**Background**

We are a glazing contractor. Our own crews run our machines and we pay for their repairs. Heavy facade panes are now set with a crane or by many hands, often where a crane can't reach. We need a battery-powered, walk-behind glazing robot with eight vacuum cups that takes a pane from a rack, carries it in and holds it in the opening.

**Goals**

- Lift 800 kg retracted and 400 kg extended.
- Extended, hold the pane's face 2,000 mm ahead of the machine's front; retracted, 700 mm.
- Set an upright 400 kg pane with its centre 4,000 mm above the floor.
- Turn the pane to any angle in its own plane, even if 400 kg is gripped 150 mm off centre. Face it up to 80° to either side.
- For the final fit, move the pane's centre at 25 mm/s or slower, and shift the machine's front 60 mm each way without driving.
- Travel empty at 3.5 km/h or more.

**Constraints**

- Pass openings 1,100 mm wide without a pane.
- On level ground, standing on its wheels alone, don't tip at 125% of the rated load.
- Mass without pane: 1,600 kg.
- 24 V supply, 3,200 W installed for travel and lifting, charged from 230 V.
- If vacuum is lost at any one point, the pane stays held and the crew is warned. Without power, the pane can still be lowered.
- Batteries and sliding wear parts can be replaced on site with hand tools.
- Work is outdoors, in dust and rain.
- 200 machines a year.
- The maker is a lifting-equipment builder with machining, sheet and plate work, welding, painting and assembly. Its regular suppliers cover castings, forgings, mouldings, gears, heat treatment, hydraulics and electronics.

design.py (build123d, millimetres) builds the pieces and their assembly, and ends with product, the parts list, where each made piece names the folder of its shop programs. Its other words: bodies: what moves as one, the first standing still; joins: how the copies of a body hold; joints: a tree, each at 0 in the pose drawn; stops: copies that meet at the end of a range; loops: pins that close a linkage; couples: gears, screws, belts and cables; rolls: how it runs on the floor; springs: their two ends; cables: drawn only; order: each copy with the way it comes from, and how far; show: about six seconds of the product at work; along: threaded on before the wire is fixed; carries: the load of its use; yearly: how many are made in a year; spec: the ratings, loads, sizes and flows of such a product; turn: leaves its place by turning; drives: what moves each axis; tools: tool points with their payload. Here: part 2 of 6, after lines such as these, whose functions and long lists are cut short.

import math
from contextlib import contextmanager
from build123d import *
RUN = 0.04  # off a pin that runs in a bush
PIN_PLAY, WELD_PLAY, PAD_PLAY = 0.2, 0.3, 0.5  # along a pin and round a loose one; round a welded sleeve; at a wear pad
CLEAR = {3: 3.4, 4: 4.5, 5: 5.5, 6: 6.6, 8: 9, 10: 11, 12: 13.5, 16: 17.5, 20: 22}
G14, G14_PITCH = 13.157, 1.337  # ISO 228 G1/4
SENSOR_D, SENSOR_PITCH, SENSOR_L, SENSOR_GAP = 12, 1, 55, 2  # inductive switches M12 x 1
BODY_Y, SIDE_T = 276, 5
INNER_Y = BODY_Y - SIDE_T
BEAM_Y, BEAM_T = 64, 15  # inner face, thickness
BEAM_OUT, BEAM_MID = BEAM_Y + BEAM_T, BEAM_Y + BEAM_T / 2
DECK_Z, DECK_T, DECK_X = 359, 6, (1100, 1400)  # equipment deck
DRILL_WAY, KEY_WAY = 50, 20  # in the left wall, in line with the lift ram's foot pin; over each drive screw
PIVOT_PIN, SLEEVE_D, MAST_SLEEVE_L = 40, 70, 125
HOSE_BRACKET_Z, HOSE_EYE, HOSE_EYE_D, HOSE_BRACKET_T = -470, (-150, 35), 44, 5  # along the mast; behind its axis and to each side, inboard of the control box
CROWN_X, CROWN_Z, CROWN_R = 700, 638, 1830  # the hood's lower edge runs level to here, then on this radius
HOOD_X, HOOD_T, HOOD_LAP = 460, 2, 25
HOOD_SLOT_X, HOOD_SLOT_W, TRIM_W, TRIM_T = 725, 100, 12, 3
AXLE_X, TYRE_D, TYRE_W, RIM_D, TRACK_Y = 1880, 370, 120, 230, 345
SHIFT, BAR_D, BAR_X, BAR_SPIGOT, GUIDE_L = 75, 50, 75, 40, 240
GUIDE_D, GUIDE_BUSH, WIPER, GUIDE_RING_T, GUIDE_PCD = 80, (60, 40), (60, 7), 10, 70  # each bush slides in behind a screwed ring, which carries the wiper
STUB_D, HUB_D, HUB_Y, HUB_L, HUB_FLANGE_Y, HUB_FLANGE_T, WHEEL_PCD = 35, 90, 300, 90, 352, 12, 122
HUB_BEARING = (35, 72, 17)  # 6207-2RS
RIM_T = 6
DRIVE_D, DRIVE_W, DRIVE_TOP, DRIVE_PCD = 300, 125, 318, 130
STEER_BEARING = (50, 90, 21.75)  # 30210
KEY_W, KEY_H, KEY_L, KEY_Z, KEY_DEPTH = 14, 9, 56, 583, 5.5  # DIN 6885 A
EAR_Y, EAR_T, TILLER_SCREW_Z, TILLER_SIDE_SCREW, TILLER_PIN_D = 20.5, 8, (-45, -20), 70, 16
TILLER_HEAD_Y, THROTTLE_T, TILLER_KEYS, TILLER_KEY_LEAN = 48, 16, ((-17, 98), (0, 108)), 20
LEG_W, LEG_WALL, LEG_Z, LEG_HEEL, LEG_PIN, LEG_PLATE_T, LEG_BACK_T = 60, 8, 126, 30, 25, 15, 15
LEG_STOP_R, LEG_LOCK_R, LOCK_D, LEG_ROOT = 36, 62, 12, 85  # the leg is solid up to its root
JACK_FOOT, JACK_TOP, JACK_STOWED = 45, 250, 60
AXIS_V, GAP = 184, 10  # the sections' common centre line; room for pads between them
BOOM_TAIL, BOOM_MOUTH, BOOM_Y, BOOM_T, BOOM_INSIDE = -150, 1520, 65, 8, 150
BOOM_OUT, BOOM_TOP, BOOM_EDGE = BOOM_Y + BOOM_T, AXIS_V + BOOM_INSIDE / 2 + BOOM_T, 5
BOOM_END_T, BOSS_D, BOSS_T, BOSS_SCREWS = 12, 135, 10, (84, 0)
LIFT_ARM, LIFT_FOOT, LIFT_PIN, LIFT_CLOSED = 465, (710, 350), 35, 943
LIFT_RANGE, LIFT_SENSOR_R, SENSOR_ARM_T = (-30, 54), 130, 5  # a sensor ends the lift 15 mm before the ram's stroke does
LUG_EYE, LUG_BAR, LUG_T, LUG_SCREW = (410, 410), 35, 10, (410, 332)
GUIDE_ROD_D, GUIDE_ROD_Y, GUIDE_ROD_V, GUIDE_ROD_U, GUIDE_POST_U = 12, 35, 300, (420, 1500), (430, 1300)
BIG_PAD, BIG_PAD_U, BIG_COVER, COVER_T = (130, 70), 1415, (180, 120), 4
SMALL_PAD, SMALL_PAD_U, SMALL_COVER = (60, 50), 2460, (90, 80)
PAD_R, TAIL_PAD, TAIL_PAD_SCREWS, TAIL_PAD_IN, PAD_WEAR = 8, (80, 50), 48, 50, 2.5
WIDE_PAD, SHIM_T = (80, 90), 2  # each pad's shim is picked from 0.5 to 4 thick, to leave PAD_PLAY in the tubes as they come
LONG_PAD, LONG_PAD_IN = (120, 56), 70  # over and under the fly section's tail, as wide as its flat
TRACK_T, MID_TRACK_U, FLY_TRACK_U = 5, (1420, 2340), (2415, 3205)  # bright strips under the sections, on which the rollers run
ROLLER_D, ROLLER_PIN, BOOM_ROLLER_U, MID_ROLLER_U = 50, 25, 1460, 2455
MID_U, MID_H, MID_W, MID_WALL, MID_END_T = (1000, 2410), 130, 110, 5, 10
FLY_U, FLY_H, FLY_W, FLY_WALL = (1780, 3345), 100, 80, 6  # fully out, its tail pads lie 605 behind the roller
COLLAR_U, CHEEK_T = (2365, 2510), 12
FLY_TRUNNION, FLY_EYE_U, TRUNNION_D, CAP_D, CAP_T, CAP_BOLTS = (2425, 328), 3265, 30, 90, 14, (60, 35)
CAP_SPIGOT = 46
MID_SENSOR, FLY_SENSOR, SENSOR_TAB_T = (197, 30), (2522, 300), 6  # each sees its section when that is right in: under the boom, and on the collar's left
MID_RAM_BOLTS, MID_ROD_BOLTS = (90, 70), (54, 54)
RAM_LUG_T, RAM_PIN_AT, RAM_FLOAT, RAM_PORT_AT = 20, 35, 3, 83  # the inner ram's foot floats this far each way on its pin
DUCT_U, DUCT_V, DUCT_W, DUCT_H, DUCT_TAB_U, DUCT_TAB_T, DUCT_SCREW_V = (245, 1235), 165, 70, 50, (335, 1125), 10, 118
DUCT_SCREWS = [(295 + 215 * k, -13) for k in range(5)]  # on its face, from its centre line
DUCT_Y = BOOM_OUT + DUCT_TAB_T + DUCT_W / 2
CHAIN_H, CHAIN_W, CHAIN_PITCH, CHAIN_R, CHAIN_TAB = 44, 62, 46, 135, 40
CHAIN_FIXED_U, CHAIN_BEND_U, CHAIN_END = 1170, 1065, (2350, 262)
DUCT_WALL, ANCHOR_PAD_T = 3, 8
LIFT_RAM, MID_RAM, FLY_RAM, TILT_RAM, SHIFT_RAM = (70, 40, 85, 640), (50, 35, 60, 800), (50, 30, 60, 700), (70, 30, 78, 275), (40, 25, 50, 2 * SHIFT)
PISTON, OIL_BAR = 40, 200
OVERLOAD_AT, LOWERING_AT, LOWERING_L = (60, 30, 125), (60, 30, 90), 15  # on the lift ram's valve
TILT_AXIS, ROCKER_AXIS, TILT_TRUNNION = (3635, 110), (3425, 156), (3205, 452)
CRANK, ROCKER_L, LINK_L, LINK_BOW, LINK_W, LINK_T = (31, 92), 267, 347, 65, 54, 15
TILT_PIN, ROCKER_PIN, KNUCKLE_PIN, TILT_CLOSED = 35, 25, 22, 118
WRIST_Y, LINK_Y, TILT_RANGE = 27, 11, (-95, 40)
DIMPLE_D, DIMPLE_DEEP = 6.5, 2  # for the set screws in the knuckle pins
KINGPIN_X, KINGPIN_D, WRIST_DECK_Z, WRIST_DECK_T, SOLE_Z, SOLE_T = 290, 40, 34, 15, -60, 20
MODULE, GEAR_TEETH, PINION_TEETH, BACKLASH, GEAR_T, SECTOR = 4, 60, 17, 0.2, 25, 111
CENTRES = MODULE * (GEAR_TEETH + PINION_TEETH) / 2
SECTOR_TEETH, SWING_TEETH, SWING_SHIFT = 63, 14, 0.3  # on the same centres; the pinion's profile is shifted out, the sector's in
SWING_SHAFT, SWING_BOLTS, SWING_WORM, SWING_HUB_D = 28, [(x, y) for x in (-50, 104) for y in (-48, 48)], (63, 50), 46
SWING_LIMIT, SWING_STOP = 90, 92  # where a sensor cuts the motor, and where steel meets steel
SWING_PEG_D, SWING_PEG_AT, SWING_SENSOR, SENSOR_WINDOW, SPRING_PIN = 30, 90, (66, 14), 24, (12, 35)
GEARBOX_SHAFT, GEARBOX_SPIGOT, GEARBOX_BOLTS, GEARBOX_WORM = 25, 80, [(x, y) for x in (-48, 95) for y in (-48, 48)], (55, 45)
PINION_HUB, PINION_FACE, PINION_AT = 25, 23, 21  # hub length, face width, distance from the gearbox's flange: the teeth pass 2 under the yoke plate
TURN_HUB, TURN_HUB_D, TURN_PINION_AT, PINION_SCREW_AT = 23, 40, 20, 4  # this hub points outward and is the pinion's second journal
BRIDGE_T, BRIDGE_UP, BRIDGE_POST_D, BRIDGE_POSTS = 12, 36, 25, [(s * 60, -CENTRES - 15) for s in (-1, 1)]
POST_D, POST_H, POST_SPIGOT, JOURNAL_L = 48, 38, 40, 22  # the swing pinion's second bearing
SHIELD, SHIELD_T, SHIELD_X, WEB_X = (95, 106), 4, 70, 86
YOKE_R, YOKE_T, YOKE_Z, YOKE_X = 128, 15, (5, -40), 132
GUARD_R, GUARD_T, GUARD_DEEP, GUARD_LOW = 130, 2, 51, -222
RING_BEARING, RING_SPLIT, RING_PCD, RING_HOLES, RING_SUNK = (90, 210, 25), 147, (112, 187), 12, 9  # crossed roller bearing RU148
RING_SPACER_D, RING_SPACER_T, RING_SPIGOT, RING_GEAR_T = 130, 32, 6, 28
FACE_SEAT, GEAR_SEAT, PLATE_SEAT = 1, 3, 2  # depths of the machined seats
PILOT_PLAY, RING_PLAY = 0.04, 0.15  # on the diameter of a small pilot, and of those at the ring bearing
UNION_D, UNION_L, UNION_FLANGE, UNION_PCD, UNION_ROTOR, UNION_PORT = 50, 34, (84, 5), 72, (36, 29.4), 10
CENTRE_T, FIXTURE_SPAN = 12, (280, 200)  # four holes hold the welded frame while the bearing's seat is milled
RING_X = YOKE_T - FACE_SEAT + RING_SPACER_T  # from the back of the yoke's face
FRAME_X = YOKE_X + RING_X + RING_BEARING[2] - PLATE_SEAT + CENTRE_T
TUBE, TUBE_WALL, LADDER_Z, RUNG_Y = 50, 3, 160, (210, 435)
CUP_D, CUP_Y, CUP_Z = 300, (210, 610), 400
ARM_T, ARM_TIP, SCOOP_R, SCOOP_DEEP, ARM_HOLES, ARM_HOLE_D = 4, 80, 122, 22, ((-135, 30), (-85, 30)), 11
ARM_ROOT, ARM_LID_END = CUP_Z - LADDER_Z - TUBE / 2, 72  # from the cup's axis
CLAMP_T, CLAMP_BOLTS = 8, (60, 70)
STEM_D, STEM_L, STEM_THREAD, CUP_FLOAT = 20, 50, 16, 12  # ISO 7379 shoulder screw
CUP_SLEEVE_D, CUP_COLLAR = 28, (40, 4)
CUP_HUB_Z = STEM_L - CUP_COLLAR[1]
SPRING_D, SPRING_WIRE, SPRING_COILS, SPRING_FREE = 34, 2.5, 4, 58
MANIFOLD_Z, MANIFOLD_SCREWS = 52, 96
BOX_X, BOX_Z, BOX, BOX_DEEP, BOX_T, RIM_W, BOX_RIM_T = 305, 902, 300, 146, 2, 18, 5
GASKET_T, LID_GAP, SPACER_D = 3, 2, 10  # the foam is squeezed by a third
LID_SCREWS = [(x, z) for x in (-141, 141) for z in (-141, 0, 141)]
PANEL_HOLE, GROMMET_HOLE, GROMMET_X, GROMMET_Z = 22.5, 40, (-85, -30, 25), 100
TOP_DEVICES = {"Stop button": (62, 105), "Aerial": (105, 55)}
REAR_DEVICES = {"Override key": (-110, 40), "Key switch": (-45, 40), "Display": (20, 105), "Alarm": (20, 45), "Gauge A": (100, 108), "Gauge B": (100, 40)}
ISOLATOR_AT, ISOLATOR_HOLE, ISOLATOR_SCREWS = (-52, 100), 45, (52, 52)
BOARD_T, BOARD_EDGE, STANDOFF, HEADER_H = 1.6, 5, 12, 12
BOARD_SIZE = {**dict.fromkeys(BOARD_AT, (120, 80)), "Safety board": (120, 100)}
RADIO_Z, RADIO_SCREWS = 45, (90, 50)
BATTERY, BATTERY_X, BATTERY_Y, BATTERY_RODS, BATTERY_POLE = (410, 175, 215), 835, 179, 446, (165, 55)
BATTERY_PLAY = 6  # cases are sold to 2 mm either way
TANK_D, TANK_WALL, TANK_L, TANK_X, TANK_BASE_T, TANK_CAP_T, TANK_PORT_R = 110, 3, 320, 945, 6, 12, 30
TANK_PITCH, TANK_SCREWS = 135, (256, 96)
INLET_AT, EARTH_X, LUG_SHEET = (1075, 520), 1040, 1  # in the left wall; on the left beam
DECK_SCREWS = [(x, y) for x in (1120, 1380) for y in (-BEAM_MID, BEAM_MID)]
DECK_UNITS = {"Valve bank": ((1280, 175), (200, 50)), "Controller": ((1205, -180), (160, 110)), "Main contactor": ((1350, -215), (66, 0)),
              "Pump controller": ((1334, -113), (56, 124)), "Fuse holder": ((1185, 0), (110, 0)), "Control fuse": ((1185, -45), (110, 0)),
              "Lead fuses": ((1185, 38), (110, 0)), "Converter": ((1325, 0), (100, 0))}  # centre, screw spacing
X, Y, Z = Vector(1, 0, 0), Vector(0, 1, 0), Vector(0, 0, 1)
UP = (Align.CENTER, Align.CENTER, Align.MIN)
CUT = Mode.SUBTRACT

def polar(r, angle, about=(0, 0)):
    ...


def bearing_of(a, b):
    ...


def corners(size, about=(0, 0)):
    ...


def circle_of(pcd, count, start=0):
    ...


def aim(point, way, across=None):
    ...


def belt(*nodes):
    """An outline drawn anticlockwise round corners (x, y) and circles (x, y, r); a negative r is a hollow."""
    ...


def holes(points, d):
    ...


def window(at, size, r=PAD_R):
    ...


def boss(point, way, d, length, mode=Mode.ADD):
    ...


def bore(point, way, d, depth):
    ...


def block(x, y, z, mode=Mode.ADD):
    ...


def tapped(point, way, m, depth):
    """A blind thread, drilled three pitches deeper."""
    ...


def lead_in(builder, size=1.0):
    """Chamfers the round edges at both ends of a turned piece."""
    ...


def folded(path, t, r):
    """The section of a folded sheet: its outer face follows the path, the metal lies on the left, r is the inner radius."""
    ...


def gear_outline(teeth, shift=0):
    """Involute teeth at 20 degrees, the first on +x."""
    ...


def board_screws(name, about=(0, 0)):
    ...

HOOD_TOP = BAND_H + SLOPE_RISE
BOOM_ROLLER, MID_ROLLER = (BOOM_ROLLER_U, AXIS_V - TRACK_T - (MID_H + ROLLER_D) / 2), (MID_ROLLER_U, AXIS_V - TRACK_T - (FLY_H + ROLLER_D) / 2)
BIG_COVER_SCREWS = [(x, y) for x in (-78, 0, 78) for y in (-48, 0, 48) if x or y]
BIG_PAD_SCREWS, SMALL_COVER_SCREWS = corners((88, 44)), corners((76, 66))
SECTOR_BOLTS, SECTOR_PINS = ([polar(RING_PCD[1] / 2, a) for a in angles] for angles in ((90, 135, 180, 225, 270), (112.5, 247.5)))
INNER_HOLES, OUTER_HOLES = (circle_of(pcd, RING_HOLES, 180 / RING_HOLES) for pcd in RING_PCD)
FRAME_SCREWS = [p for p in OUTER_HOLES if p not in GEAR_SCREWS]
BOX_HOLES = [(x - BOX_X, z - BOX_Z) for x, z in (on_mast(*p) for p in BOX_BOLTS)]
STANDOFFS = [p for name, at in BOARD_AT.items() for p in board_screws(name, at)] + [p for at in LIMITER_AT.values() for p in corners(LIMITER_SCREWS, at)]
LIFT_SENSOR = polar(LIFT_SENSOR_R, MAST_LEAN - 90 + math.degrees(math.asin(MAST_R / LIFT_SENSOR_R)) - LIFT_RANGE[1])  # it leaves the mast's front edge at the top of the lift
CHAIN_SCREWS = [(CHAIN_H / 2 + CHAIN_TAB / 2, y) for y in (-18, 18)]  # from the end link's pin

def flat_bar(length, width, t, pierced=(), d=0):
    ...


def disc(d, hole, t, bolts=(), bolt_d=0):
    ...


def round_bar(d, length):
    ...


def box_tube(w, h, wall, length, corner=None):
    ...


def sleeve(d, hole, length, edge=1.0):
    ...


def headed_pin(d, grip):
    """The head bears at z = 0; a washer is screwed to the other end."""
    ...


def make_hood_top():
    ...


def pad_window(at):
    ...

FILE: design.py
def make_boom_side():
    top, low = BOOM_TOP + BOOM_EDGE, 2 * AXIS_V - BOOM_TOP - BOOM_EDGE
    with BuildPart() as side:
        with BuildSketch():
            add(belt((BOOM_TAIL, top), (BOOM_TAIL + 150, 150, 150), (0, 0, 105), (195, 10, -40), (345, 10, -40), (LIFT_ARM, 0, 60), (610, low - 60, -60),
                     (BOOM_ROLLER_U - 75, low - 30, -30), (*BOOM_ROLLER, 28), (BOOM_MOUTH, low + 25), (BOOM_MOUTH, top)))
            holes([(0, 0)], PIVOT_PIN)
            holes([(LIFT_ARM, 0)], LIFT_PIN)
            holes([BOOM_ROLLER], ROLLER_PIN)
            holes([(u, DUCT_SCREW_V) for u in DUCT_TAB_U], 8)
            pad_window((BIG_PAD_U, AXIS_V))
        extrude(amount=BOOM_T)
    return side.part


def make_boom_top():
    with BuildPart() as top:
        with BuildSketch():
            with Locations((BOOM_TAIL, 0)):
                Rectangle(BOOM_MOUTH - BOOM_TAIL, 2 * BOOM_Y, align=(Align.MIN, Align.CENTER))
            pad_window((BIG_PAD_U, 0))
        extrude(amount=BOOM_T)
    return top.part


def make_boom_bottom():
    with BuildPart() as bottom:
        with BuildSketch():
            with Locations((-40, 0)):  # the hoses of the inner ram enter behind it
                Rectangle(BOOM_ROLLER_U - ROLLER_D / 2 - 10 + 40, 2 * BOOM_Y, align=(Align.MIN, Align.CENTER))
            holes([MID_SENSOR], SENSOR_D)
        extrude(amount=BOOM_T)
    return bottom.part


def make_boom_end():
    return flat_bar(2 * BOOM_Y, BOOM_INSIDE, BOOM_END_T, corners(MID_ROD_BOLTS), CLEAR[10])


def make_pivot_boss():
    return disc(BOSS_D, PIVOT_PIN, BOSS_T, corners(BOSS_SCREWS), 6)


def make_sensor_arm():  # on the left pivot boss, round the pin's head
    with BuildPart() as arm:
        with BuildSketch():
            add(belt((0, 0, BOSS_SCREWS[0] / 2 + 12), (*LIFT_SENSOR, 14)))
            Circle(PIVOT_PIN / 2 + 6, mode=CUT)
            holes(corners(BOSS_SCREWS), CLEAR[6])
            holes([LIFT_SENSOR], SENSOR_D)
        extrude(amount=SENSOR_ARM_T)
    return arm.part


def make_lifting_lug():
    with BuildPart() as lug:
        with BuildSketch():
            add(belt((278, 235), (505, 235), (505, 290), (*LUG_EYE, 42), (290, 330, -50), (278, 275)))
            holes([LUG_EYE], LUG_BAR + WELD_PLAY)
            holes([LUG_SCREW], 5)
        extrude(amount=LUG_T)
    return lug.part


def make_lifting_bar():
    return round_bar(LUG_BAR, 2 * (BOOM_OUT + LUG_T))


def make_guide_post():
    return flat_bar(2 * GUIDE_ROD_Y + 24, GUIDE_ROD_V - GUIDE_ROD_D / 2 - BOOM_TOP, 8)


def make_guide_rod():
    return round_bar(GUIDE_ROD_D, GUIDE_ROD_U[1] - GUIDE_ROD_U[0])


def make_big_pad():
    with BuildPart() as pad:
        with BuildSketch():
            RectangleRounded(*BIG_PAD, PAD_R)
            holes(BIG_PAD_SCREWS, 8)
        extrude(amount=-(BOOM_T + GAP - PAD_PLAY - SHIM_T))
    return pad.part


def shim(size, pierced=(), d=0):
    with BuildPart() as leaf:
        with BuildSketch():
            RectangleRounded(*size, PAD_R)
            if pierced:
                holes(pierced, d)
        extrude(amount=SHIM_T)
    return leaf.part


def make_big_shim():
    return shim(BIG_PAD, BIG_PAD_SCREWS, CLEAR[8])


def make_big_pad_cover():
    with BuildPart() as cover:
        with BuildSketch():
            RectangleRounded(*BIG_COVER, 6)
            holes(BIG_COVER_SCREWS + BIG_PAD_SCREWS, CLEAR[8])
        extrude(amount=COVER_T)
    return cover.part


def roller(length):
    with BuildPart() as tube:
        Cylinder(ROLLER_D / 2, length, align=UP)
        bore((0, 0, 0), Z, ROLLER_PIN + 1, length)
        for z, way in ((0, Z), (length, -Z)):
            bore((0, 0, z), way, ROLLER_PIN + 3, 21)  # bush
        lead_in(tube)
    return tube.part


def make_boom_roller():
    return roller(2 * BOOM_Y - 4)


def make_duct():
    with BuildPart() as duct:
        with Locations(aim((DUCT_U[0], 0, 0), X, Y)):
            add(box_tube(DUCT_W, DUCT_H, DUCT_WALL, DUCT_U[1] - DUCT_U[0]))
        for u, y in CHAIN_SCREWS:
            bore((CHAIN_FIXED_U + u, y, DUCT_H / 2), -Z, CLEAR[6], DUCT_WALL)
        for u, v in DUCT_SCREWS:
            bore((u, -DUCT_W / 2, v), Y, 5, DUCT_W)
    return duct.part


def make_anchor_pad():
    return flat_bar(CHAIN_TAB, DUCT_W - 16, ANCHOR_PAD_T, [(0, y) for _, y in CHAIN_SCREWS], 6)


def make_duct_tab():
    with BuildPart() as tab:
        with BuildSketch():
            with Locations((0, -20)):
                Rectangle(36, 85, align=(Align.CENTER, Align.MIN))
            Circle(CLEAR[8] / 2, mode=CUT)
        extrude(amount=DUCT_TAB_T)
    return tab.part


def make_pivot_pin():
    return headed_pin(PIVOT_PIN, 2 * (BOOM_OUT + BOSS_T))


def make_lift_head_pin():
    return headed_pin(LIFT_PIN, 2 * BOOM_OUT)


def make_lift_foot_pin():
    return headed_pin(LIFT_PIN, 2 * BEAM_OUT)


def make_boom_roller_pin():
    return headed_pin(ROLLER_PIN, 2 * BOOM_OUT)


# ---------------------------------------------------------------- sliding sections
def section_tube(span, h, w, wall, pads_in):
    """Along x, about the centre line, tapped for four tail pads."""
    with BuildPart() as tube:
        with Locations(aim((span[0], 0, 0), X, Y)):
            add(box_tube(w, h, wall, span[1] - span[0]))
        for u, _ in corners((TAIL_PAD_SCREWS, 0), (span[0] + pads_in, 0)):
            bore((u, 0, -h / 2), Z, 5, h)
            bore((u, -w / 2, 0), Y, 5, w)
    return tube.part


def make_mid_tube():
    return section_tube(MID_U, MID_H, MID_W, MID_WALL, TAIL_PAD_IN)


def make_fly_tube():
    return section_tube(FLY_U, FLY_H, FLY_W, FLY_WALL, LONG_PAD_IN)


def make_mid_end():
    with BuildPart() as end:
        with BuildSketch():
            RectangleRounded(MID_H, MID_W, 2 * MID_WALL)
            Circle(MID_RAM[2] / 2 + 0.5, mode=CUT)
            holes(corners(MID_RAM_BOLTS), 10)
        extrude(amount=MID_END_T)
    return end.part


def make_mid_track():
    return flat_bar(MID_TRACK_U[1] - MID_TRACK_U[0], MID_W - 4 * MID_WALL, TRACK_T)


def make_fly_track():
    return flat_bar(FLY_TRACK_U[1] - FLY_TRACK_U[0], FLY_W - 4 * FLY_WALL, TRACK_T)


def make_ram_lug():
    half = MID_ROD_BOLTS[0] / 2
    with BuildPart() as lug:
        with BuildSketch():
            add(belt((0, half + 13), (0, -half - 13), (RAM_PIN_AT, -half - 3, 10), (RAM_PIN_AT, 0, 28), (RAM_PIN_AT, half + 3, 10)))
            holes([(RAM_PIN_AT, 0)], ROLLER_PIN)
        extrude(amount=RAM_LUG_T)
        for v in (-half, half):
            tapped((0, v, RAM_LUG_T / 2), X, 10, 22)
    return lug.part


def make_mid_ram_pin():
    return headed_pin(ROLLER_PIN, MID_ROD_BOLTS[1] + RAM_LUG_T)


def tail_pad(size):
    t = GAP - PAD_PLAY - SHIM_T
    with BuildPart() as pad:
        with BuildSketch():
            RectangleRounded(*size, PAD_R)
        extrude(amount=t)
        with Locations(*[(*p, t) for p in corners((TAIL_PAD_SCREWS, 0))]):
            CounterSinkHole(CLEAR[5] / 2, 5.6 + PAD_WEAR, counter_sink_angle=90)
    return pad.part


def make_tail_pad():
    return tail_pad(TAIL_PAD)


def make_wide_pad():  # spans the middle section from web to web
    return tail_pad(WIDE_PAD)


def make_long_pad():  # bears 16 kN at 400 kg
    return tail_pad(LONG_PAD)


def make_tail_shim():
    return shim(TAIL_PAD, corners((TAIL_PAD_SCREWS, 0)), CLEAR[5])


def make_wide_shim():
    return shim(WIDE_PAD, corners((TAIL_PAD_SCREWS, 0)), CLEAR[5])


def make_long_shim():
    return shim(LONG_PAD, corners((TAIL_PAD_SCREWS, 0)), CLEAR[5])


def trunnion_slot(at, seat):
    with Locations((at[0], at[1] + 50)):
        SlotCenterToCenter(100, TRUNNION_D + 1, rotation=90, mode=CUT)
    holes([at], seat)
    holes(corners(CAP_BOLTS, at), 8)


def small_window(at):
    window(at, (SMALL_PAD[0] + 0.6, SMALL_PAD[1] + 0.6))
    holes([(at[0] + x, at[1] + y) for x, y in SMALL_COVER_SCREWS], 6)


def make_collar_cheek(seat=CAP_SPIGOT):
    rear, front = COLLAR_U
    top = AXIS_V + MID_H / 2 + CHEEK_T
    with BuildPart() as cheek:
        with BuildSketch():
            add(belt((rear, 115), (*MID_ROLLER, 28), (front, 115), (front, top), (FLY_TRUNNION[0] + 52, top + 12), (*FLY_TRUNNION, 48), (rear, top)))
            holes([MID_ROLLER], ROLLER_PIN)
            trunnion_slot(FLY_TRUNNION, seat)
            small_window((SMALL_PAD_U, AXIS_V))
        extrude(amount=CHEEK_T)
    return cheek.part


def make_collar_bridge():
    with BuildPart() as bridge:
        with BuildSketch():
            with Locations((COLLAR_U[0], 0)):
                Rectangle(COLLAR_U[1] - COLLAR_U[0], MID_W, align=(Align.MIN, Align.CENTER))
            small_window((SMALL_PAD_U, 0))
        extrude(amount=CHEEK_T)
    return bridge.part


def make_sensor_tab():  # lapped on the collar's left cheek
    front, low = COLLAR_U[1], AXIS_V + MID_H / 2 - 12
    with BuildPart() as tab:
        with BuildSketch():
            add(belt((front - 30, low), (front, low), (*FLY_SENSOR, 13)))
            holes([FLY_SENSOR], SENSOR_D)
        extrude(amount=SENSOR_TAB_T)
    return tab.part


def make_chain_bracket():
    with BuildPart() as bracket:
        with BuildSketch():
            with Locations((CHAIN_H / 2, MID_W / 2 + CHEEK_T - DUCT_Y)):
                Rectangle(CHAIN_TAB, DUCT_Y + CHAIN_W / 2 - MID_W / 2 - CHEEK_T, align=Align.MIN)
            holes(CHAIN_SCREWS, 6)
        extrude(amount=6)
    return bracket.part


def make_small_pad():
    with BuildPart() as pad:
        with BuildSketch():
            RectangleRounded(*SMALL_PAD, PAD_R)
        extrude(amount=-(CHEEK_T + MID_WALL + GAP - PAD_PLAY - SHIM_T))
    return pad.part


def make_small_shim():
    return shim(SMALL_PAD)


def make_small_pad_cover():
    with BuildPart() as cover:
        with BuildSketch():
            RectangleRounded(*SMALL_COVER, 6)
            holes(SMALL_COVER_SCREWS, CLEAR[6])
        extrude(amount=4)
    return cover.part


def make_mid_roller():
    return roller(MID_W - 4)


def make_mid_roller_pin():
    return headed_pin(ROLLER_PIN, MID_W + 2 * CHEEK_T)


def make_trunnion_cap():
    """Its spigot passes the ram's force into the cheek; the screws only keep it there."""
    spigot = CHEEK_T - 0.5
    with BuildPart() as cap:
        boss((0, 0, 0), Z, CAP_D, CAP_T)
        boss((0, 0, 0), -Z, CAP_SPIGOT - PILOT_PLAY, spigot)
        bore((0, 0, CAP_T), -Z, TRUNNION_D + 4, CAP_T + spigot)
        lead_in(cap)
        for p in corners(CAP_BOLTS):
            bore((*p, 0), Z, CLEAR[8], CAP_T)
    return cap.part


def make_fly_cheek(seat=CAP_SPIGOT):
    with BuildPart() as cheek:
        with BuildSketch():
            add(belt((3218, 100), (*TILT_AXIS, 42), (*TILT_TRUNNION, 58), (3235, 235), (3218, 200)))
            holes([TILT_AXIS], TILT_PIN)
            holes([ROCKER_AXIS, (FLY_EYE_U, FLY_TRUNNION[1])], ROCKER_PIN)
            trunnion_slot(TILT_TRUNNION, seat)
        extrude(amount=CHEEK_T)
    return cheek.part


def make_cheek_pin():
    return headed_pin(ROCKER_PIN, FLY_W + 2 * CHEEK_T)


def make_tilt_pin():
    return headed_pin(TILT_PIN, FLY_W + 2 * CHEEK_T)


# ---------------------------------------------------------------- tilt linkage, wrist and yoke
def make_rocker_plate():
    with BuildPart() as plate:
        with BuildSketch():
            add(belt((0, 0, 32), (ROCKER_L, 0, 26)))
            Circle((40 + WELD_PLAY) / 2, mode=CUT)
            holes([(ROCKER_L, 0)], KNUCKLE_PIN)
        extrude(amount=CHEEK_T)
        bore((ROCKER_L, 0, CHEEK_T / 2), X, 6, 26)  # set screw
    return plate.part


def make_rocker_sleeve():
    return sleeve(40, ROCKER_PIN + 3, FLY_W - 4)


def make_link_plate():
    with BuildPart() as plate:
        with BuildSketch():
            SlotArc(Edge.make_three_point_arc((0, 0), (LINK_L / 2, LINK_BOW), (LINK_L, 0)), LINK_W)
            holes([(0, 0), (LINK_L, 0)], KNUCKLE_PIN + 3)
        extrude(amount=LINK_T)
    return plate.part


def make_link_spacer():
    return round_bar(30, 2 * LINK_Y)


def make_knuckle_pin():
    r, length = (KNUCKLE_PIN - RUN) / 2, 2 * (WRIST_Y + CHEEK_T)
    with BuildPart() as pin:
        Cylinder(r, length, align=UP)
        lead_in(pin)
        for z in (CHEEK_T / 2, length - CHEEK_T / 2):
            bore((r, 0, z), -X, DIMPLE_D, DIMPLE_DEEP)
            with Locations(aim((r - DIMPLE_DEEP, 0, z), -X)):
                Cone(DIMPLE_D / 2, 0, 0.3 * DIMPLE_D, align=UP, mode=CUT)
    return pin.part


def make_wrist_cheek():
    jaw, root = YOKE_Z[1] - 3, 95
    with BuildPart() as cheek:
        with BuildSketch():
            add(belt((-5, SOLE_Z), (KINGPIN_X - 45, SOLE_Z), (KINGPIN_X - 45, jaw), (root + 12, jaw + 12, -12), (root, WRIST_DECK_Z), (CRANK[0] + 28, WRIST_DECK_Z), (*CRANK, 28), (0, 0, 45)))
            Circle((55 + WELD_PLAY) / 2, mode=CUT)
            holes([CRANK], KNUCKLE_PIN)
        extrude(amount=CHEEK_T)
        bore((*CRANK, CHEEK_T / 2), Y, 6, 28)  # set screw
    return cheek.part


def make_wrist_sleeve():
    return sleeve(55, TILT_PIN + 4, FLY_W - 5)


SWING_SENSORS = corners((0, 2 * SWING_SENSOR[1]), (KINGPIN_X - SWING_SENSOR[0], 0))


def make_wrist_sole():
    half = WRIST_Y + CHEEK_T
    with BuildPart() as sole:
        with BuildSketch():
            add(belt((-5, half), (-5, -half), (KINGPIN_X, 0, half)))
            holes([(KINGPIN_X, 0)], KINGPIN_D)
            holes([(KINGPIN_X - CENTRES, 0)], POST_SPIGOT + WELD_PLAY)
            holes(SWING_SENSORS, SENSOR_D)
        extrude(amount=SOLE_T)
    return sole.part


def make_pinion_post():
    with BuildPart() as post:
        boss((0, 0, 0), Z, POST_D, POST_H)
        boss((0, 0, 0), -Z, POST_SPIGOT, SOLE_T / 2)
        bore((0, 0, POST_H), -Z, GEARBOX_SHAFT + 3, POST_H + SOLE_T / 2)
        lead_in(post)
    return post.part


def make_wrist_web():
    return flat_bar(2 * WRIST_Y, WRIST_DECK_Z - SOLE_Z, SHIELD_T)


def make_pinion_shield():  # ties deck and sole together and covers the mesh
    return flat_bar(*SHIELD, SHIELD_T)


def make_wrist_deck():
    pinion, neck = KINGPIN_X - CENTRES, CRANK[0] + 28
    with BuildPart() as deck:
        with BuildSketch():
            add(belt((25, WRIST_Y), (25, -WRIST_Y), (neck, -WRIST_Y), (neck, -WRIST_Y - CHEEK_T), (pinion - 52, -52, 12), (pinion + 106, -52, 12), (KINGPIN_X, 0, 42),
                     (pinion + 106, 52, 12), (pinion - 52, 52, 12), (neck, WRIST_Y + CHEEK_T), (neck, WRIST_Y)))
            holes([(KINGPIN_X, 0)], KINGPIN_D)
            holes([(pinion, 0)], GEARBOX_SPIGOT)
            holes([(pinion + x, y) for x, y in SWING_BOLTS], 8)
        extrude(amount=WRIST_DECK_T)
    return deck.part


def make_kingpin():
    return headed_pin(KINGPIN_D, WRIST_DECK_Z + WRIST_DECK_T - SOLE_Z + SOLE_T)


KING_SLEEVE_L = WRIST_DECK_Z - SOLE_Z - 4.5


def make_kingpin_sleeve():
    return sleeve(SLEEVE_D, KINGPIN_D + 4, KING_SLEEVE_L)


def met_at(behind, beside, swing):
    """The two points of the yoke that come to lie behind the kingpin and beside the wrist's centre line at this swing to either side."""
    return [polar(math.hypot(behind, beside), s * (bearing_of((0, 0), (-behind, beside)) - swing)) for s in (-1, 1)]


SWING_PEGS = met_at(SWING_PEG_AT, WRIST_Y + CHEEK_T + SWING_PEG_D / 2, SWING_STOP)
SWING_WINDOWS = met_at(*SWING_SENSOR, SWING_LIMIT + math.degrees(SENSOR_WINDOW / 2 / math.hypot(*SWING_SENSOR)))  # a sensor opens as its window's edge passes


def make_swing_peg():  # through both yoke plates and down beside the wrist's cheek
    return round_bar(SWING_PEG_D, YOKE_Z[0] + YOKE_T - SOLE_Z - 2)


def make_yoke_plate():
    with BuildPart() as plate:
        with BuildSketch():
            add(belt((YOKE_X, -100), (YOKE_X, 100), (0, 0, YOKE_R)))
            Circle((SLEEVE_D + WELD_PLAY) / 2, mode=CUT)
            holes(SECTOR_BOLTS, CLEAR[8])
            holes(SECTOR_PINS, SPRING_PIN[0])
            holes(SWING_PEGS, SWING_PEG_D + WELD_PLAY)
            holes(SWING_WINDOWS, SENSOR_WINDOW)
        extrude(amount=YOKE_T)
    return plate.part


def make_yoke_face():
    r, low = GUARD_R + 5, GUARD_LOW - 5
    with BuildPart() as face:
        with BuildSketch():
            add(belt((-r + 8, low + 8, 8), (r - 8, low + 8, 8), (0, 0, r)))
            Circle(RING_BEARING[0] / 2, mode=CUT)
            holes(INNER_HOLES, 8)
            holes([(0, -CENTRES)], GEARBOX_SPIGOT)
            holes([(y, x - CENTRES) for x, y in GEARBOX_BOLTS], 8)
        extrude(amount=YOKE_T)
        bore((0, 0, YOKE_T), -Z, RING_SPACER_D + 2, FACE_SEAT)
    return face.part


def make_bridge_post():
    return round_bar(BRIDGE_POST_D, BRIDGE_UP)


def make_pinion_bridge():
    with BuildPart() as bridge:
        with BuildSketch():
            add(belt((*BRIDGE_POSTS[0], 20), (0, -CENTRES - 12, 32), (*BRIDGE_POSTS[1], 20), (0, -CENTRES, 29)))
            holes([(0, -CENTRES)], TURN_HUB_D + 4)
        extrude(amount=BRIDGE_T)
    return bridge.part


def make_gear_guard():
    r, outer = GUARD_R, GUARD_R + GUARD_T
    with BuildPart() as guard:
        with BuildSketch():
            add(belt((outer, GUARD_LOW), (0, 0, outer), (-outer, GUARD_LOW), (-r, GUARD_LOW), (0, 0, -r), (r, GUARD_LOW)))
        extrude(amount=GUARD_DEEP)
    return guard.part


def make_guard_floor():
    return flat_bar(2 * GUARD_R, GUARD_DEEP, GUARD_T)


def make_guard_front():
    with BuildPart() as front:
        with BuildSketch():
            add(belt((-GUARD_R, GUARD_LOW + GUARD_T), (GUARD_R, GUARD_LOW + GUARD_T), (GUARD_R, -45), (-GUARD_R, -45)))
            holes([(0, 0)], MODULE * (GEAR_TEETH + 2) + 6)
            holes([(0, -CENTRES)], TURN_HUB_D + 20)
        extrude(amount=GUARD_T)
    return front.part


def make_swing_sector():
    with BuildPart() as sector:
        with BuildSketch():
            add(gear_outline(SECTOR_TEETH, -SWING_SHIFT))
            Circle(60, mode=CUT)
            add(belt((0, 0), polar(400, SECTOR - 180), (400, 0), polar(400, 180 - SECTOR)), mode=CUT)
            holes(SECTOR_BOLTS, 8)
            holes(SECTOR_PINS, SPRING_PIN[0])
        extrude(amount=GEAR_T)
    return sector.part


def make_ring_gear():
    with BuildPart() as gear:
        with BuildSketch():
            add(gear_outline(GEAR_TEETH))
            Circle(RING_SPLIT / 2 + 4, mode=CUT)
            holes(OUTER_HOLES, 8)
        extrude(amount=RING_GEAR_T)
        bore((0, 0, RING_GEAR_T), -Z, RING_BEARING[1] + RING_PLAY, GEAR_SEAT)
    return gear.part


def keyed_pinion(teeth, shift, shaft, hub_d, hub):
    length = hub + PINION_FACE
    with BuildPart() as pinion:
        with BuildSketch(Plane.XY.offset(hub)):
            add(gear_outline(teeth, shift))
        extrude(amount=PINION_FACE)
        boss((0, 0, 0), Z, hub_d, hub)
        chamfer(pinion.edges().sort_by(Axis.Z)[0], 1)
        bore((0, 0, 0), Z, shaft, length)
        block((0, shaft / 2 + 3.3), (-4, 4), (0, length), CUT)  # DIN 6885, 8 x 7
        bore((0, 0, hub - PINION_SCREW_AT), -X, 6, hub_d / 2)  # set screw
    return pinion.part


def make_pinion():
    return keyed_pinion(PINION_TEETH, 0, GEARBOX_SHAFT, TURN_HUB_D - RUN, TURN_HUB)


def make_swing_pinion():
    return keyed_pinion(SWING_TEETH, SWING_SHIFT, SWING_SHAFT, SWING_HUB_D, PINION_HUB)


def make_ring_spacer():  # one spigot enters the yoke's face, the other the bearing
    top = RING_SPACER_T + RING_SPIGOT
    with BuildPart() as hub:
        boss((0, 0, 0), Z, RING_SPACER_D, RING_SPACER_T)
        boss((0, 0, top), -Z, RING_BEARING[0] - RING_PLAY, top + RING_SPIGOT)
        bore((0, 0, top), -Z, UNION_D + 5, top + RING_SPIGOT)
        lead_in(hub)
        for p in INNER_HOLES:
            bore((*p, 0), Z, CLEAR[8], RING_SPACER_T)
        for p in circle_of(UNION_PCD, 3):
            tapped((*p, top), -Z, 5, 10)
    return hub.part


# ---------------------------------------------------------------- cup frame
LADDER_HALF = CUP_Y[1] - TUBE / 2 - CLAMP_T


def make_centre_plate():
    with BuildPart() as plate:
        with BuildSketch():
            RectangleRounded(2 * RUNG_Y[0] + 10, 2 * LADDER_Z + 30, 10)
            window((0, 0), (UNION_ROTOR[0] + 4, UNION_ROTOR[1] + 0.6), 4)  # turns the rotary union by its flats
            holes(FRAME_SCREWS + corners(FIXTURE_SPAN), CLEAR[8])
            holes(corners((MANIFOLD_SCREWS, 2 * MANIFOLD_Z)), 5)
        extrude(amount=CENTRE_T)
        bore((0, 0, 0), Z, RING_BEARING[1] + RING_PLAY, PLATE_SEAT)
        bore((0, 0, 0), Z, RING_SPLIT + 8, PLATE_SEAT + 1)  # clears the inner ring
    return plate.part


def make_ladder_side():
    return box_tube(TUBE, TUBE, TUBE_WALL, 2 * LADDER_HALF)


def cross_tube(length):
    with BuildPart() as tube:
        add(box_tube(TUBE, TUBE, TUBE_WALL, length))
        bore((ARM_HOLES[0][1] - TUBE / 2, -TUBE / 2, length / 2), Y, ARM_HOLE_D, TUBE)
    return tube.part


def make_ladder_rung():
    return cross_tube(2 * LADDER_Z - TUBE)


def make_outer_rail():
    return cross_tube(2 * LADDER_Z + TUBE)


def clamp_plate(d):
    with BuildPart() as plate:
        with BuildSketch():
            RectangleRounded(CLAMP_BOLTS[0] + 24, CLAMP_BOLTS[1] + 24, 6)
            holes(corners(CLAMP_BOLTS), d)
        extrude(amount=CLAMP_T)
    return plate.part


def make_ladder_flange():
    return clamp_plate(8)


def make_rail_clamp():
    return clamp_plate(CLEAR[8])


def make_cup_arm():
    """A folded channel: the cup's stem is the z axis, the tip points to +x."""
    with BuildPart() as arm:
        with BuildSketch(Plane.YZ.offset(-ARM_ROOT)):
            add(folded(((-TUBE / 2, TUBE), (-TUBE / 2, 0), (TUBE / 2, 0), (TUBE / 2, TUBE)), ARM_T, ARM_T))
        extrude(amount=ARM_ROOT + ARM_TIP)
        bore((0, -TUBE / 2, TUBE - SCOOP_DEEP + SCOOP_R), Y, 2 * SCOOP_R, TUBE)
        for x, z in ARM_HOLES:
            bore((x, -TUBE / 2, z), Y, ARM_HOLE_D, TUBE)
        bore((0, 0, 0), Z, CUP_SLEEVE_D, ARM_T)
    return arm.part


def make_arm_lid():  # closes the channel against twisting, up to the cup
    return flat_bar(ARM_ROOT - ARM_LID_END, TUBE - 2 * ARM_T, ARM_T)


def make_cup_sleeve():
    with BuildPart() as guide:
        boss((0, 0, 0), -Z, *CUP_COLLAR)
        boss((0, 0, 0), Z, CUP_SLEEVE_D - WELD_PLAY, CUP_HUB_Z - CUP_FLOAT)
        bore((0, 0, -CUP_COLLAR[1]), Z, STEM_D + 3, STEM_L)
        lead_in(guide, 0.5)
    return guide.part


def make_cup_spring():
    return disc(SPRING_D, SPRING_D - 2 * SPRING_WIRE, CUP_HUB_Z - ARM_T)

# ---------------------------------------------------------------- control box: x forward, y up, z out from the mast
def make_box_shell():
    half = BOX / 2
    with BuildPart() as shell:
        with BuildSketch(Plane.YZ):
            add(folded(((-half, BOX_DEEP), (-half, 0), (half, 0), (half, BOX_DEEP)), BOX_T, BOX_T))
        extrude(amount=half - BOX_T, both=True)
        for p in BOX_HOLES:
            bore((*p, 0), Z, CLEAR[8], BOX_T)
        for p in STANDOFFS:
            bore((*p, 0), Z, 4.2, BOX_T)  # clinch standoffs
        for x, z in TOP_DEVICES.values():
            bore((x, half, z), -Y, PANEL_HOLE, BOX_T)
        for x in GROMMET_X:
            bore((x, -half, GROMMET_Z), Y, GROMMET_HOLE, BOX_T)
    return shell.part


def make_box_rear():
    with BuildPart() as wall:
        with BuildSketch():
            Rectangle(BOX, BOX_DEEP)
            with Locations((0, -BOX_DEEP / 2)):
                holes(REAR_DEVICES.values(), PANEL_HOLE)
                holes([ISOLATOR_AT], ISOLATOR_HOLE)
                holes(corners(ISOLATOR_SCREWS, ISOLATOR_AT), CLEAR[5])
        extrude(amount=BOX_T)
    return wall.part


def make_box_front():
    return flat_bar(BOX, BOX_DEEP, BOX_T, corners(RADIO_SCREWS, (RADIO_Z, 0)), CLEAR[4])


def make_box_rim():
    with BuildPart() as rim:
        with BuildSketch():
            Rectangle(BOX, BOX)
            window((0, 0), (BOX - 2 * RIM_W, BOX - 2 * RIM_W))
            holes(LID_SCREWS, 5)
        extrude(amount=BOX_RIM_T)
    return rim.part


def make_box_lid():
    with BuildPart() as lid:
        with BuildSketch():
            RectangleRounded(BOX, BOX, 3)
            holes(LID_SCREWS, CLEAR[5])
        extrude(amount=BOX_T)
    return lid.part


def bare_board(name):
    return flat_bar(*BOARD_SIZE[name], BOARD_T, board_screws(name), 3.2)


def make_motor_board():
    return bare_board("Motor board")


def make_vacuum_board():
    return bare_board("Vacuum board")


def make_valve_board():
    return bare_board("Valve board")


def make_safety_board():
    return bare_board("Safety board")


# ---------------------------------------------------------------- under the hood
def make_equipment_deck():
    with BuildPart() as deck:
        with BuildSketch():
            with Locations((sum(DECK_X) / 2, 0)):
                RectangleRounded(DECK_X[1] - DECK_X[0], 2 * INNER_Y - 18, 10)
            holes(DECK_SCREWS, CLEAR[6])
            holes([p for at, size in DECK_UNITS.values() for p in corners(size, at)], 6)
        extrude(amount=DECK_T)
    return deck.part


def make_battery_strap():
    return flat_bar(BATTERY_RODS + 26, 40, 8, corners((BATTERY_RODS, 0)), CLEAR[8])


def make_battery_tray():  # open toward the side wall
    length, width = BATTERY[0] + BATTERY_PLAY, BATTERY[1] + BATTERY_PLAY
    with BuildPart() as tray:
        with BuildSketch():
            with Locations((0, 11)):
                Rectangle(BATTERY_RODS + 26, width - 6)
            Rectangle(length, width, mode=CUT)
            holes(corners((BATTERY_RODS, 0)), CLEAR[8])
        extrude(amount=6)
    return tray.part


def make_tank_base():
    return flat_bar(TANK_SCREWS[0] + 24, 2 * BEAM_Y - 8, TANK_BASE_T, corners(TANK_SCREWS), CLEAR[8])


def make_tank_tube():
    return disc(TANK_D, TANK_D - 2 * TANK_WALL, TANK_L)


def make_tank_cap():
    with BuildPart() as cap:
        with BuildSketch():
            Circle(TANK_D / 2)
            holes(circle_of(2 * TANK_PORT_R, 3), G14)
        extrude(amount=TANK_CAP_T)
    return cap.part


# ---------------------------------------------------------------- standard parts
SOCKET = {3: 2.5, 4: 3, 5: 4, 6: 5, 8: 6, 10: 8, 12: 10, 16: 14, 20: 17}
CAP_HEAD = {3: 5.5, 5: 8.5, 6: 10, 8: 13, 10: 16, 12: 18, 16: 24, 20: 30}
BUTTON_HEAD = {3: 5.7, 4: 7.6, 5: 9.5, 6: 10.5, 8: 14, 10: 17.5}
HEX_HEAD = {8: (13, 5.3)}


def hexagon(z0, z1, flats, mode=Mode.ADD):
    extrude(Face(Wire.make_polygon([(*p, z0) for p in circle_of(flats / math.cos(math.pi / 6), 6)])), amount=z1 - z0, dir=Z, mode=mode)


def make_screw(size):
    standard, thread = size.split()
    d, length = map(int, thread[1:].split("x"))
    with BuildPart() as screw:
        boss((0, 0, 0), -Z, d, length)
        chamfer(screw.edges().sort_by(Axis.Z)[0], 0.1 * d)
        if standard == "ISO4762":
            boss((0, 0, 0), Z, CAP_HEAD[d], d)
            hexagon(0.45 * d, d, SOCKET[d], CUT)
        elif standard == "ISO7380":
            with BuildSketch(Plane.XZ):
                with BuildLine():
                    Polyline((0.36 * d, 0.55 * d), (0, 0.55 * d), (0, 0), (BUTTON_HEAD[d] / 2, 0), (BUTTON_HEAD[d] / 2, 0.08 * d))
                    RadiusArc((0.36 * d, 0.55 * d), (BUTTON_HEAD[d] / 2, 0.08 * d), d)
                make_face()
            revolve(axis=Axis.Z)
            hexagon(0.2 * d, 0.55 * d, 0.6 * d, CUT)
        elif standard == "ISO10642":
            with Locations((0, 0, -0.62 * d)):
                Cone(d / 2, 1.12 * d, 0.62 * d, align=UP)
            hexagon(-0.44 * d, 0, 2 * d / 3, CUT)
        elif standard == "ISO4026":
            hexagon(-0.6 * d, 0, d / 2, CUT)
        elif standard == "ISO4017":
            hexagon(0, HEX_HEAD[d][1], HEX_HEAD[d][0])
    return screw.part


def lock_nut(d, flats, height):
    with BuildPart() as nut:
        hexagon(0, height, flats)
        boss((0, 0, height), Z, 0.94 * flats, 0.3 * d)
        Hole(d / 2)
    return nut.part


def make_battery_nut():
    return lock_nut(8, 13, 6.8)


def make_panel_nut():
    with BuildPart() as nut:
        hexagon(0, 4, 27)
        Hole(22 / 2)
    return nut.part


def make_sensor():  # its face is z = 0
    with BuildPart() as sensor:
        Cylinder(SENSOR_D / 2, SENSOR_L, align=UP)
        chamfer(sensor.edges().filter_by(GeomType.CIRCLE), 0.5)
    return sensor.part


def make_sensor_nut():
    with BuildPart() as nut:
        hexagon(0, 4, 17)
        Hole(SENSOR_D / 2)
    return nut.part


def make_spring_pin():
    return sleeve(SPRING_PIN[0], SPRING_PIN[0] - 5, SPRING_PIN[1])


def make_standoff():
    return disc(4.2, 3, STANDOFF)


def make_steering_key():
    with BuildPart() as key:
        with BuildSketch():
            SlotOverall(KEY_L, KEY_W)
        extrude(amount=KEY_H)
    return key.part


def bush(d, outer, length, flange=0):
    """A wrapped composite bush; it goes down from z = 0, where its flange seats."""
    wall = (outer - d) / 2 if flange else 0
    with BuildPart() as ring:
        boss((0, 0, 0), -Z, outer, length - wall)
        chamfer(ring.edges().sort_by(Axis.Z)[0], 0.5)
        if flange:
            boss((0, 0, 0), Z, flange, wall)
        Hole(d / 2)
    return ring.part


def make_bar_wiper():
    return bush(BAR_D, *WIPER)


def make_guide_bush():
    return bush(BAR_D, *GUIDE_BUSH)


def make_hub_bearing_outer():
    with BuildPart() as ring:
        add(sleeve(HUB_BEARING[1], 59.1, HUB_BEARING[2]))
        bore((0, 0, 3.95), Z, 65.1, 9.1)  # raceway
    return ring.part


def make_hub_bearing_inner():
    with BuildPart() as ring:
        add(sleeve(48, HUB_BEARING[0], HUB_BEARING[2]))
        with Locations((0, 0, 4)):
            add(disc(65, 46, 9))  # balls and cage
    return ring.part


def taper_ring(*section):
    with BuildPart() as ring:
        with BuildSketch(Plane.XZ):
            Polygon(*section, align=None)
        revolve(axis=Axis.Z)
    return ring.part


def make_steering_bearing_outer():
    return taper_ring((36.75, 0), (44, 0), (45, 1), (45, 17), (41.65, 17))


def make_steering_bearing_inner():
    return taper_ring((25, 1.75), (37.2, 1.75), (41.6, 17), (39, 19), (33, 19), (33, STEER_BEARING[2]), (26, STEER_BEARING[2]), (25, STEER_BEARING[2] - 1))


def bolted_ring(d, hole, bolts):
    with BuildPart() as ring:
        add(sleeve(d, hole, RING_BEARING[2], 0.5))
        with Locations(*[(*p, RING_BEARING[2]) for p in bolts]):
            CounterBoreHole(CLEAR[8] / 2, 7, RING_SUNK)
    return ring.part


def make_ring_bearing_outer():
    return bolted_ring(RING_BEARING[1], RING_SPLIT + 0.1, OUTER_HOLES)


def make_ring_bearing_inner():
    return bolted_ring(RING_SPLIT, RING_BEARING[0], INNER_HOLES)


def make_union_body():  # its flange seats on z = 0
    with BuildPart() as body:
        boss((0, 0, 0), Z, *UNION_FLANGE)
        boss((0, 0, 0), -Z, UNION_D, UNION_L)
        bore((0, 0, UNION_FLANGE[1]), -Z, 25.05, 25)
        bore((0, 0, -5), -Z, 36.1, 9)  # the rotor's bearing
        for p in circle_of(UNION_PCD, 3):
            bore((*p, 0), Z, CLEAR[5], UNION_FLANGE[1])
        for s in (-1, 1):
            bore((s * UNION_PORT, -UNION_PORT, -UNION_L), Z, 8, 12)
    return body.part


def make_union_rotor():  # z = 0 is the front of the centre plate
    (d, flats), back = UNION_ROTOR, YOKE_X + RING_X + RING_SPIGOT + UNION_FLANGE[1] - FRAME_X
    with BuildPart() as rotor:
        boss((0, 0, back + 0.1), Z, d, 22 - back)
        block((-d, d), (-flats / 2, flats / 2), (back, 22), Mode.INTERSECT)
        boss((0, 0, back + 0.1), -Z, 25, 25)
        boss((0, 0, back - UNION_FLANGE[1] - 5.05), -Z, 36, 8.9)  # its bearing
        for s in (-1, 1):
            bore((0, s * flats / 2, 11), -s * Y, 8, 12)
    return rotor.part


def make_earth_washer():
    return disc(11, 6.4, LUG_SHEET)


def make_earth_lug():
    with BuildPart() as lug:
        with BuildSketch():
            add(belt((0, 0, 5.5), (2.5, 12), (-2.5, 12)))
            Circle(3.2, mode=CUT)
        extrude(amount=LUG_SHEET)
        boss((0, 10, 2.8), Y, 5.5, 10)  # crimp barrel
    return lug.part


def make_lid_gasket():
    with BuildPart() as gasket:
        with BuildSketch():
            RectangleRounded(BOX, BOX, 3)
            window((0, 0), (BOX - 2 * RIM_W, BOX - 2 * RIM_W))
            holes(LID_SCREWS, SPACER_D)
        extrude(amount=GASKET_T)
    return gasket.part


def make_lid_spacer():
    return disc(SPACER_D, 5.3, LID_GAP)


def grommet(hole, wall, way):
    with BuildPart() as ring:
        Cylinder(hole / 2, wall, align=UP)
        boss((0, 0, 0), -Z, hole + 6, 3)
        boss((0, 0, wall), Z, hole + 6, 3)
        Hole(way / 2)
    return ring.part


def make_grommet():
    return grommet(GROMMET_HOLE, BOX_T, 32)


def make_hose_grommet():
    return grommet(HOSE_EYE_D, HOSE_BRACKET_T, 38)


def make_wall_plug():
    with BuildPart() as plug:
        boss((0, 0, 0), Z, DRILL_WAY + 8, 2)
        boss((0, 0, 0), -Z, DRILL_WAY, SIDE_T)
        boss((0, 0, -SIDE_T), -Z, DRILL_WAY + 2, 1.5)
        bore((0, 0, 0), -Z, DRILL_WAY - 6, SIDE_T + 2)
    return plug.part


def make_arm_plug():
    """Its flange seats on z = 0."""
    inside = TUBE - 2 * ARM_T
    with BuildPart() as plug:
        with BuildSketch():
            RectangleRounded(TUBE, TUBE, 2 * ARM_T)
        extrude(amount=4)
        chamfer(plug.edges().group_by(Axis.Z)[-1], 1.5)
        with BuildSketch():
            RectangleRounded(inside, inside, ARM_T)
            RectangleRounded(inside - 6, inside - 6, 2, mode=CUT)
        extrude(amount=-12)
    return plug.part


def make_hood_trim():
    with BuildPart() as trim:
        with BuildSketch(Plane.XY.offset(CROWN_Z + HOOD_TOP - HOOD_T - TRIM_T - 1)):
            with Locations((HOOD_X, 0)):
                SlotCenterToCenter(2 * (HOOD_SLOT_X - HOOD_X), HOOD_SLOT_W + 2 * TRIM_W - 4)
                SlotCenterToCenter(2 * (HOOD_SLOT_X - HOOD_X), HOOD_SLOT_W - 4, mode=CUT)
        extrude(amount=HOOD_T + 2 * TRIM_T + 1)
        split(bisect_by=Plane.YZ.offset(HOOD_X + 20), keep=Keep.TOP)
        add(make_hood_top(), mode=CUT)
    return trim.part


# ---------------------------------------------------------------- wheels, drive and tiller head
def make_front_tyre():
    r = TYRE_D / 2
    with BuildPart() as tyre:
        Cylinder(r, TYRE_W)
        fillet(tyre.edges().filter_by(GeomType.CIRCLE), 20)
        Hole(RIM_D / 2)
        for s in (-1, 1):  # tread blocks, staggered from side to side
            with Locations((0, 0, s * (TYRE_W / 4 + 4))):
                with PolarLocations(r, 32, start_angle=s * 90 / 32):
                    Box(16, 9, TYRE_W / 2, mode=CUT)
        for z in (-32, 32):
            with BuildSketch(Plane.XY.offset(z)):
                Circle(r + 1)
                Circle(r - 6, mode=CUT)
            extrude(amount=3, both=True, mode=CUT)
    return tyre.part


def make_front_rim():
    seat, lip = HUB_FLANGE_Y + HUB_FLANGE_T - TRACK_Y, TYRE_W / 2 - 2
    with BuildPart() as rim:
        Cylinder(RIM_D / 2, 2 * lip)
        bore((0, 0, -lip), Z, RIM_D - 12, lip + seat)
        with Locations((0, 0, seat + RIM_T)):
            Cone(RIM_D / 2 - 16, RIM_D / 2 - 6, lip - seat - RIM_T, align=UP, mode=CUT)
        Hole(HUB_D / 2 + 0.2)
        with Locations(*circle_of(WHEEL_PCD, 6)):
            Hole(CLEAR[12] / 2)
        with Locations(*circle_of(166, 6, 30)):
            Hole(13)
    return rim.part


def make_drive_unit():
    """Gear case, motor and brake about the wheel's centre; the flange on top is tapped."""
    top, side = DRIVE_TOP - DRIVE_D / 2, DRIVE_W / 2 + 1
    with BuildPart() as unit:
        boss((0, -side, 0), -Y, 210, 26)  # gear case
        boss((0, -side, 0), -Y, 130, 38)
        block((-50, 50), (-side - 24, -side - 2), (0, top))
        block((-58, 58), (-side - 24, 60), (top - 15, top))
        boss((0, -side, 0), Y, 160, 2 * side + 40)  # motor
        boss((0, side, 0), Y, 120, 72)  # brake
        for x, z in circle_of(176, 8, 22.5):
            boss((x, -side, z), -Y, 14, 32)  # case screws
        boss((-15, -side, 70), -Y, 24, 46)  # cable gland
        for x, y in circle_of(DRIVE_PCD, 4, 45):
            bore((x, y, top), -Z, 10, 15)
    return unit.part


def make_drive_wheel():
    with BuildPart() as wheel:
        Cylinder(DRIVE_D / 2, DRIVE_W)
        fillet(wheel.edges().filter_by(GeomType.CIRCLE), 12)
        for s in (-1, 1):
            bore((0, 0, s * DRIVE_W / 2), -s * Z, 236, 4)
        Hole(80.05)
    return wheel.part


def make_tiller_head():
    with BuildPart() as head:
        with BuildSketch(Plane.XZ):
            add(belt((-24, 0), (24, 0), (28, 50, 24), (30, 165, 28), (-10, 170, 28), (-34, 70, 24)))
        extrude(amount=TILLER_HEAD_Y, both=True)
        fillet(head.edges().filter_by(Plane.XZ), 10)
        block((-16.8, 16.8), (-14, 14), (-60, 0))  # spigot in the tiller tube
        for z in TILLER_SCREW_Z:
            bore((-16.8, 0, z), X, 8, 11)
        bore((8, 0, -60), Z, 14, 60)
        for s in (-1, 1):  # grips
            with BuildLine() as grip:
                FilletPolyline((-15, s * 30, 40), (-60, s * 190, 75), (-45, s * 190, 175), (0, s * 30, 170), radius=40)
            sweep(Face(Wire.make_circle(14, Plane(grip.line @ 0, z_dir=grip.line % 0))), grip.line)
    return head.part


def make_belly_button():
    with BuildPart() as button:
        with BuildSketch(Plane.XZ):
            add(belt((-12, 200), (45, 200), (35, 228, 20), (-12, 218, 14)))
        extrude(amount=42, both=True)
        fillet(button.edges().filter_by(Plane.XZ), 8)
        block((-5, 30), (-20, 20), (185, 202))
        add(make_tiller_head(), mode=CUT)
    return button.part


def make_throttle():
    """A butterfly round the top of each grip, in the head's side view."""
    hub = (-7, 171)
    with BuildPart() as wing:
        with BuildSketch():
            add(belt((*hub, 27), (26, 222, 8), (-8, 232, -26), (-44, 208, 7)))
            holes([hub], 36)
        extrude(amount=THROTTLE_T)
    return wing.part


def make_tiller_key():
    with BuildPart() as key:
        with BuildSketch():
            SlotOverall(32, 13, rotation=90)
        extrude(amount=5)
        fillet(key.edges().group_by(Axis.Z)[-1], 2)
    return key.part


def make_jack_screw():
    with BuildPart() as jack:
        Cylinder(40, 8, align=UP)
        with Locations((0, 0, 8)):
            Cone(40, 16, 18, align=UP)
        hexagon(26, JACK_FOOT, 27)
        boss((0, 0, 0), Z, 20, JACK_TOP + 18)
    return jack.part


def make_jack_knob():
    with BuildPart() as knob:
        with BuildSketch(Plane.XY.offset(12)):
            Circle(32)
            holes(circle_of(76, 6), 24)
        extrude(amount=14)
        boss((0, 0, 0), Z, 32, 12)
        bore((0, 0, 0), Z, 20, 18)
    return knob.part


def make_lock_pin():
    with BuildPart() as pin:
        boss((0, 0, 0), -Z, LOCK_D - 0.05, LEG_W + 2 * LEG_PLATE_T + 12)
        boss((0, 0, 0), Z, 16, 10)
        boss((0, 0, 10), Z, 26, 8)
        lead_in(pin, 1.5)
    return pin.part


# ---------------------------------------------------------------- rams, each along z
def ram_room(ram, start, mouth):
    """Bores a barrel from start for its piston's stroke, and for the rod out to mouth."""
    bore((0, 0, start), Z, ram[0], ram[3] + PISTON)
    bore((0, 0, start), Z if mouth > start else -Z, ram[1] + 0.1, abs(mouth - start))


def piston_rod(ram, piston, end):
    boss((0, 0, piston), Z, ram[0] - 0.1, PISTON)
    boss((0, 0, piston), Z if end > piston else -Z, ram[1], abs(end - piston))


def ram_eye(d, width, pin):
    boss((0, -width / 2, 0), Y, d, width)
    bore((0, -width / 2, 0), Y, pin, width)


def port(point, way, length):
    boss(point, way, 22, length)
    bore(Vector(point) + way * length, -way, G14, 8)


def make_lift_barrel():
    with BuildPart() as barrel:
        boss((0, 0, 25), Z, LIFT_RAM[2], 870)
        boss((0, 0, 850), Z, LIFT_RAM[2] + 5, 45)  # gland
        block((35, 85), (-30, 30), (70, 150))  # counterbalance valve
        boss((66, 0, 150), Z, 16, 685)
        boss((35, 0, 830), X, 24, 44)
        for y in (-19, 19):
            port((72, y, 150), Z, 10)
        bore(OVERLOAD_AT, -Y, G14, 12)
        boss(LOWERING_AT, Y, 24, LOWERING_L / 2)  # lowering valve, opened by a pull cable
        boss(LOWERING_AT, Y, 10, LOWERING_L)
        ram_eye(60, 2 * BEAM_Y - 1, LIFT_PIN)
        ram_room(LIFT_RAM, 90, 895)
    return barrel.part


def make_lift_rod():
    with BuildPart() as rod:
        piston_rod(LIFT_RAM, 90 - LIFT_CLOSED, -20)
        ram_eye(60, 2 * BOOM_Y - 1, LIFT_PIN)
    return rod.part


def make_mid_barrel():
    with BuildPart() as barrel:
        boss((0, 0, 0), Z, MID_RAM[2], 920)
        block((-58, 58), (-48, 48), (-15, 0))
        for p in corners(MID_RAM_BOLTS):
            bore((*p, 0), -Z, CLEAR[10], 15)
        ram_room(MID_RAM, 50, -15)
    return barrel.part


def make_mid_rod():  # fed through its foot, which holds the valve
    tongue = (MID_ROD_BOLTS[1] - RAM_LUG_T) / 2 - RAM_FLOAT
    with BuildPart() as rod:
        piston_rod(MID_RAM, MID_U[0] - MID_END_T + 50 - BOOM_TAIL - BOOM_END_T, 100)
        block((-40, 40), (-40, 40), (68, 120))
        block((-32, 32), (-tongue, tongue), (6, 68))
        with BuildSketch(Plane.XZ):
            with Locations((0, RAM_PIN_AT)):
                SlotCenterToCenter(2 * RAM_FLOAT, ROLLER_PIN)
        extrude(amount=tongue, both=True, mode=CUT)
        for y in (-20, 20):
            port((-40, y, RAM_PORT_AT), -X, 10)
    return rod.part


def trunnions(half, size):
    block((-size / 2, size / 2), (-half + 0.5, half - 0.5), (-25, 25))
    boss((0, -half - CHEEK_T - CAP_T, 0), Y, TRUNNION_D - RUN, 2 * (half + CHEEK_T + CAP_T))
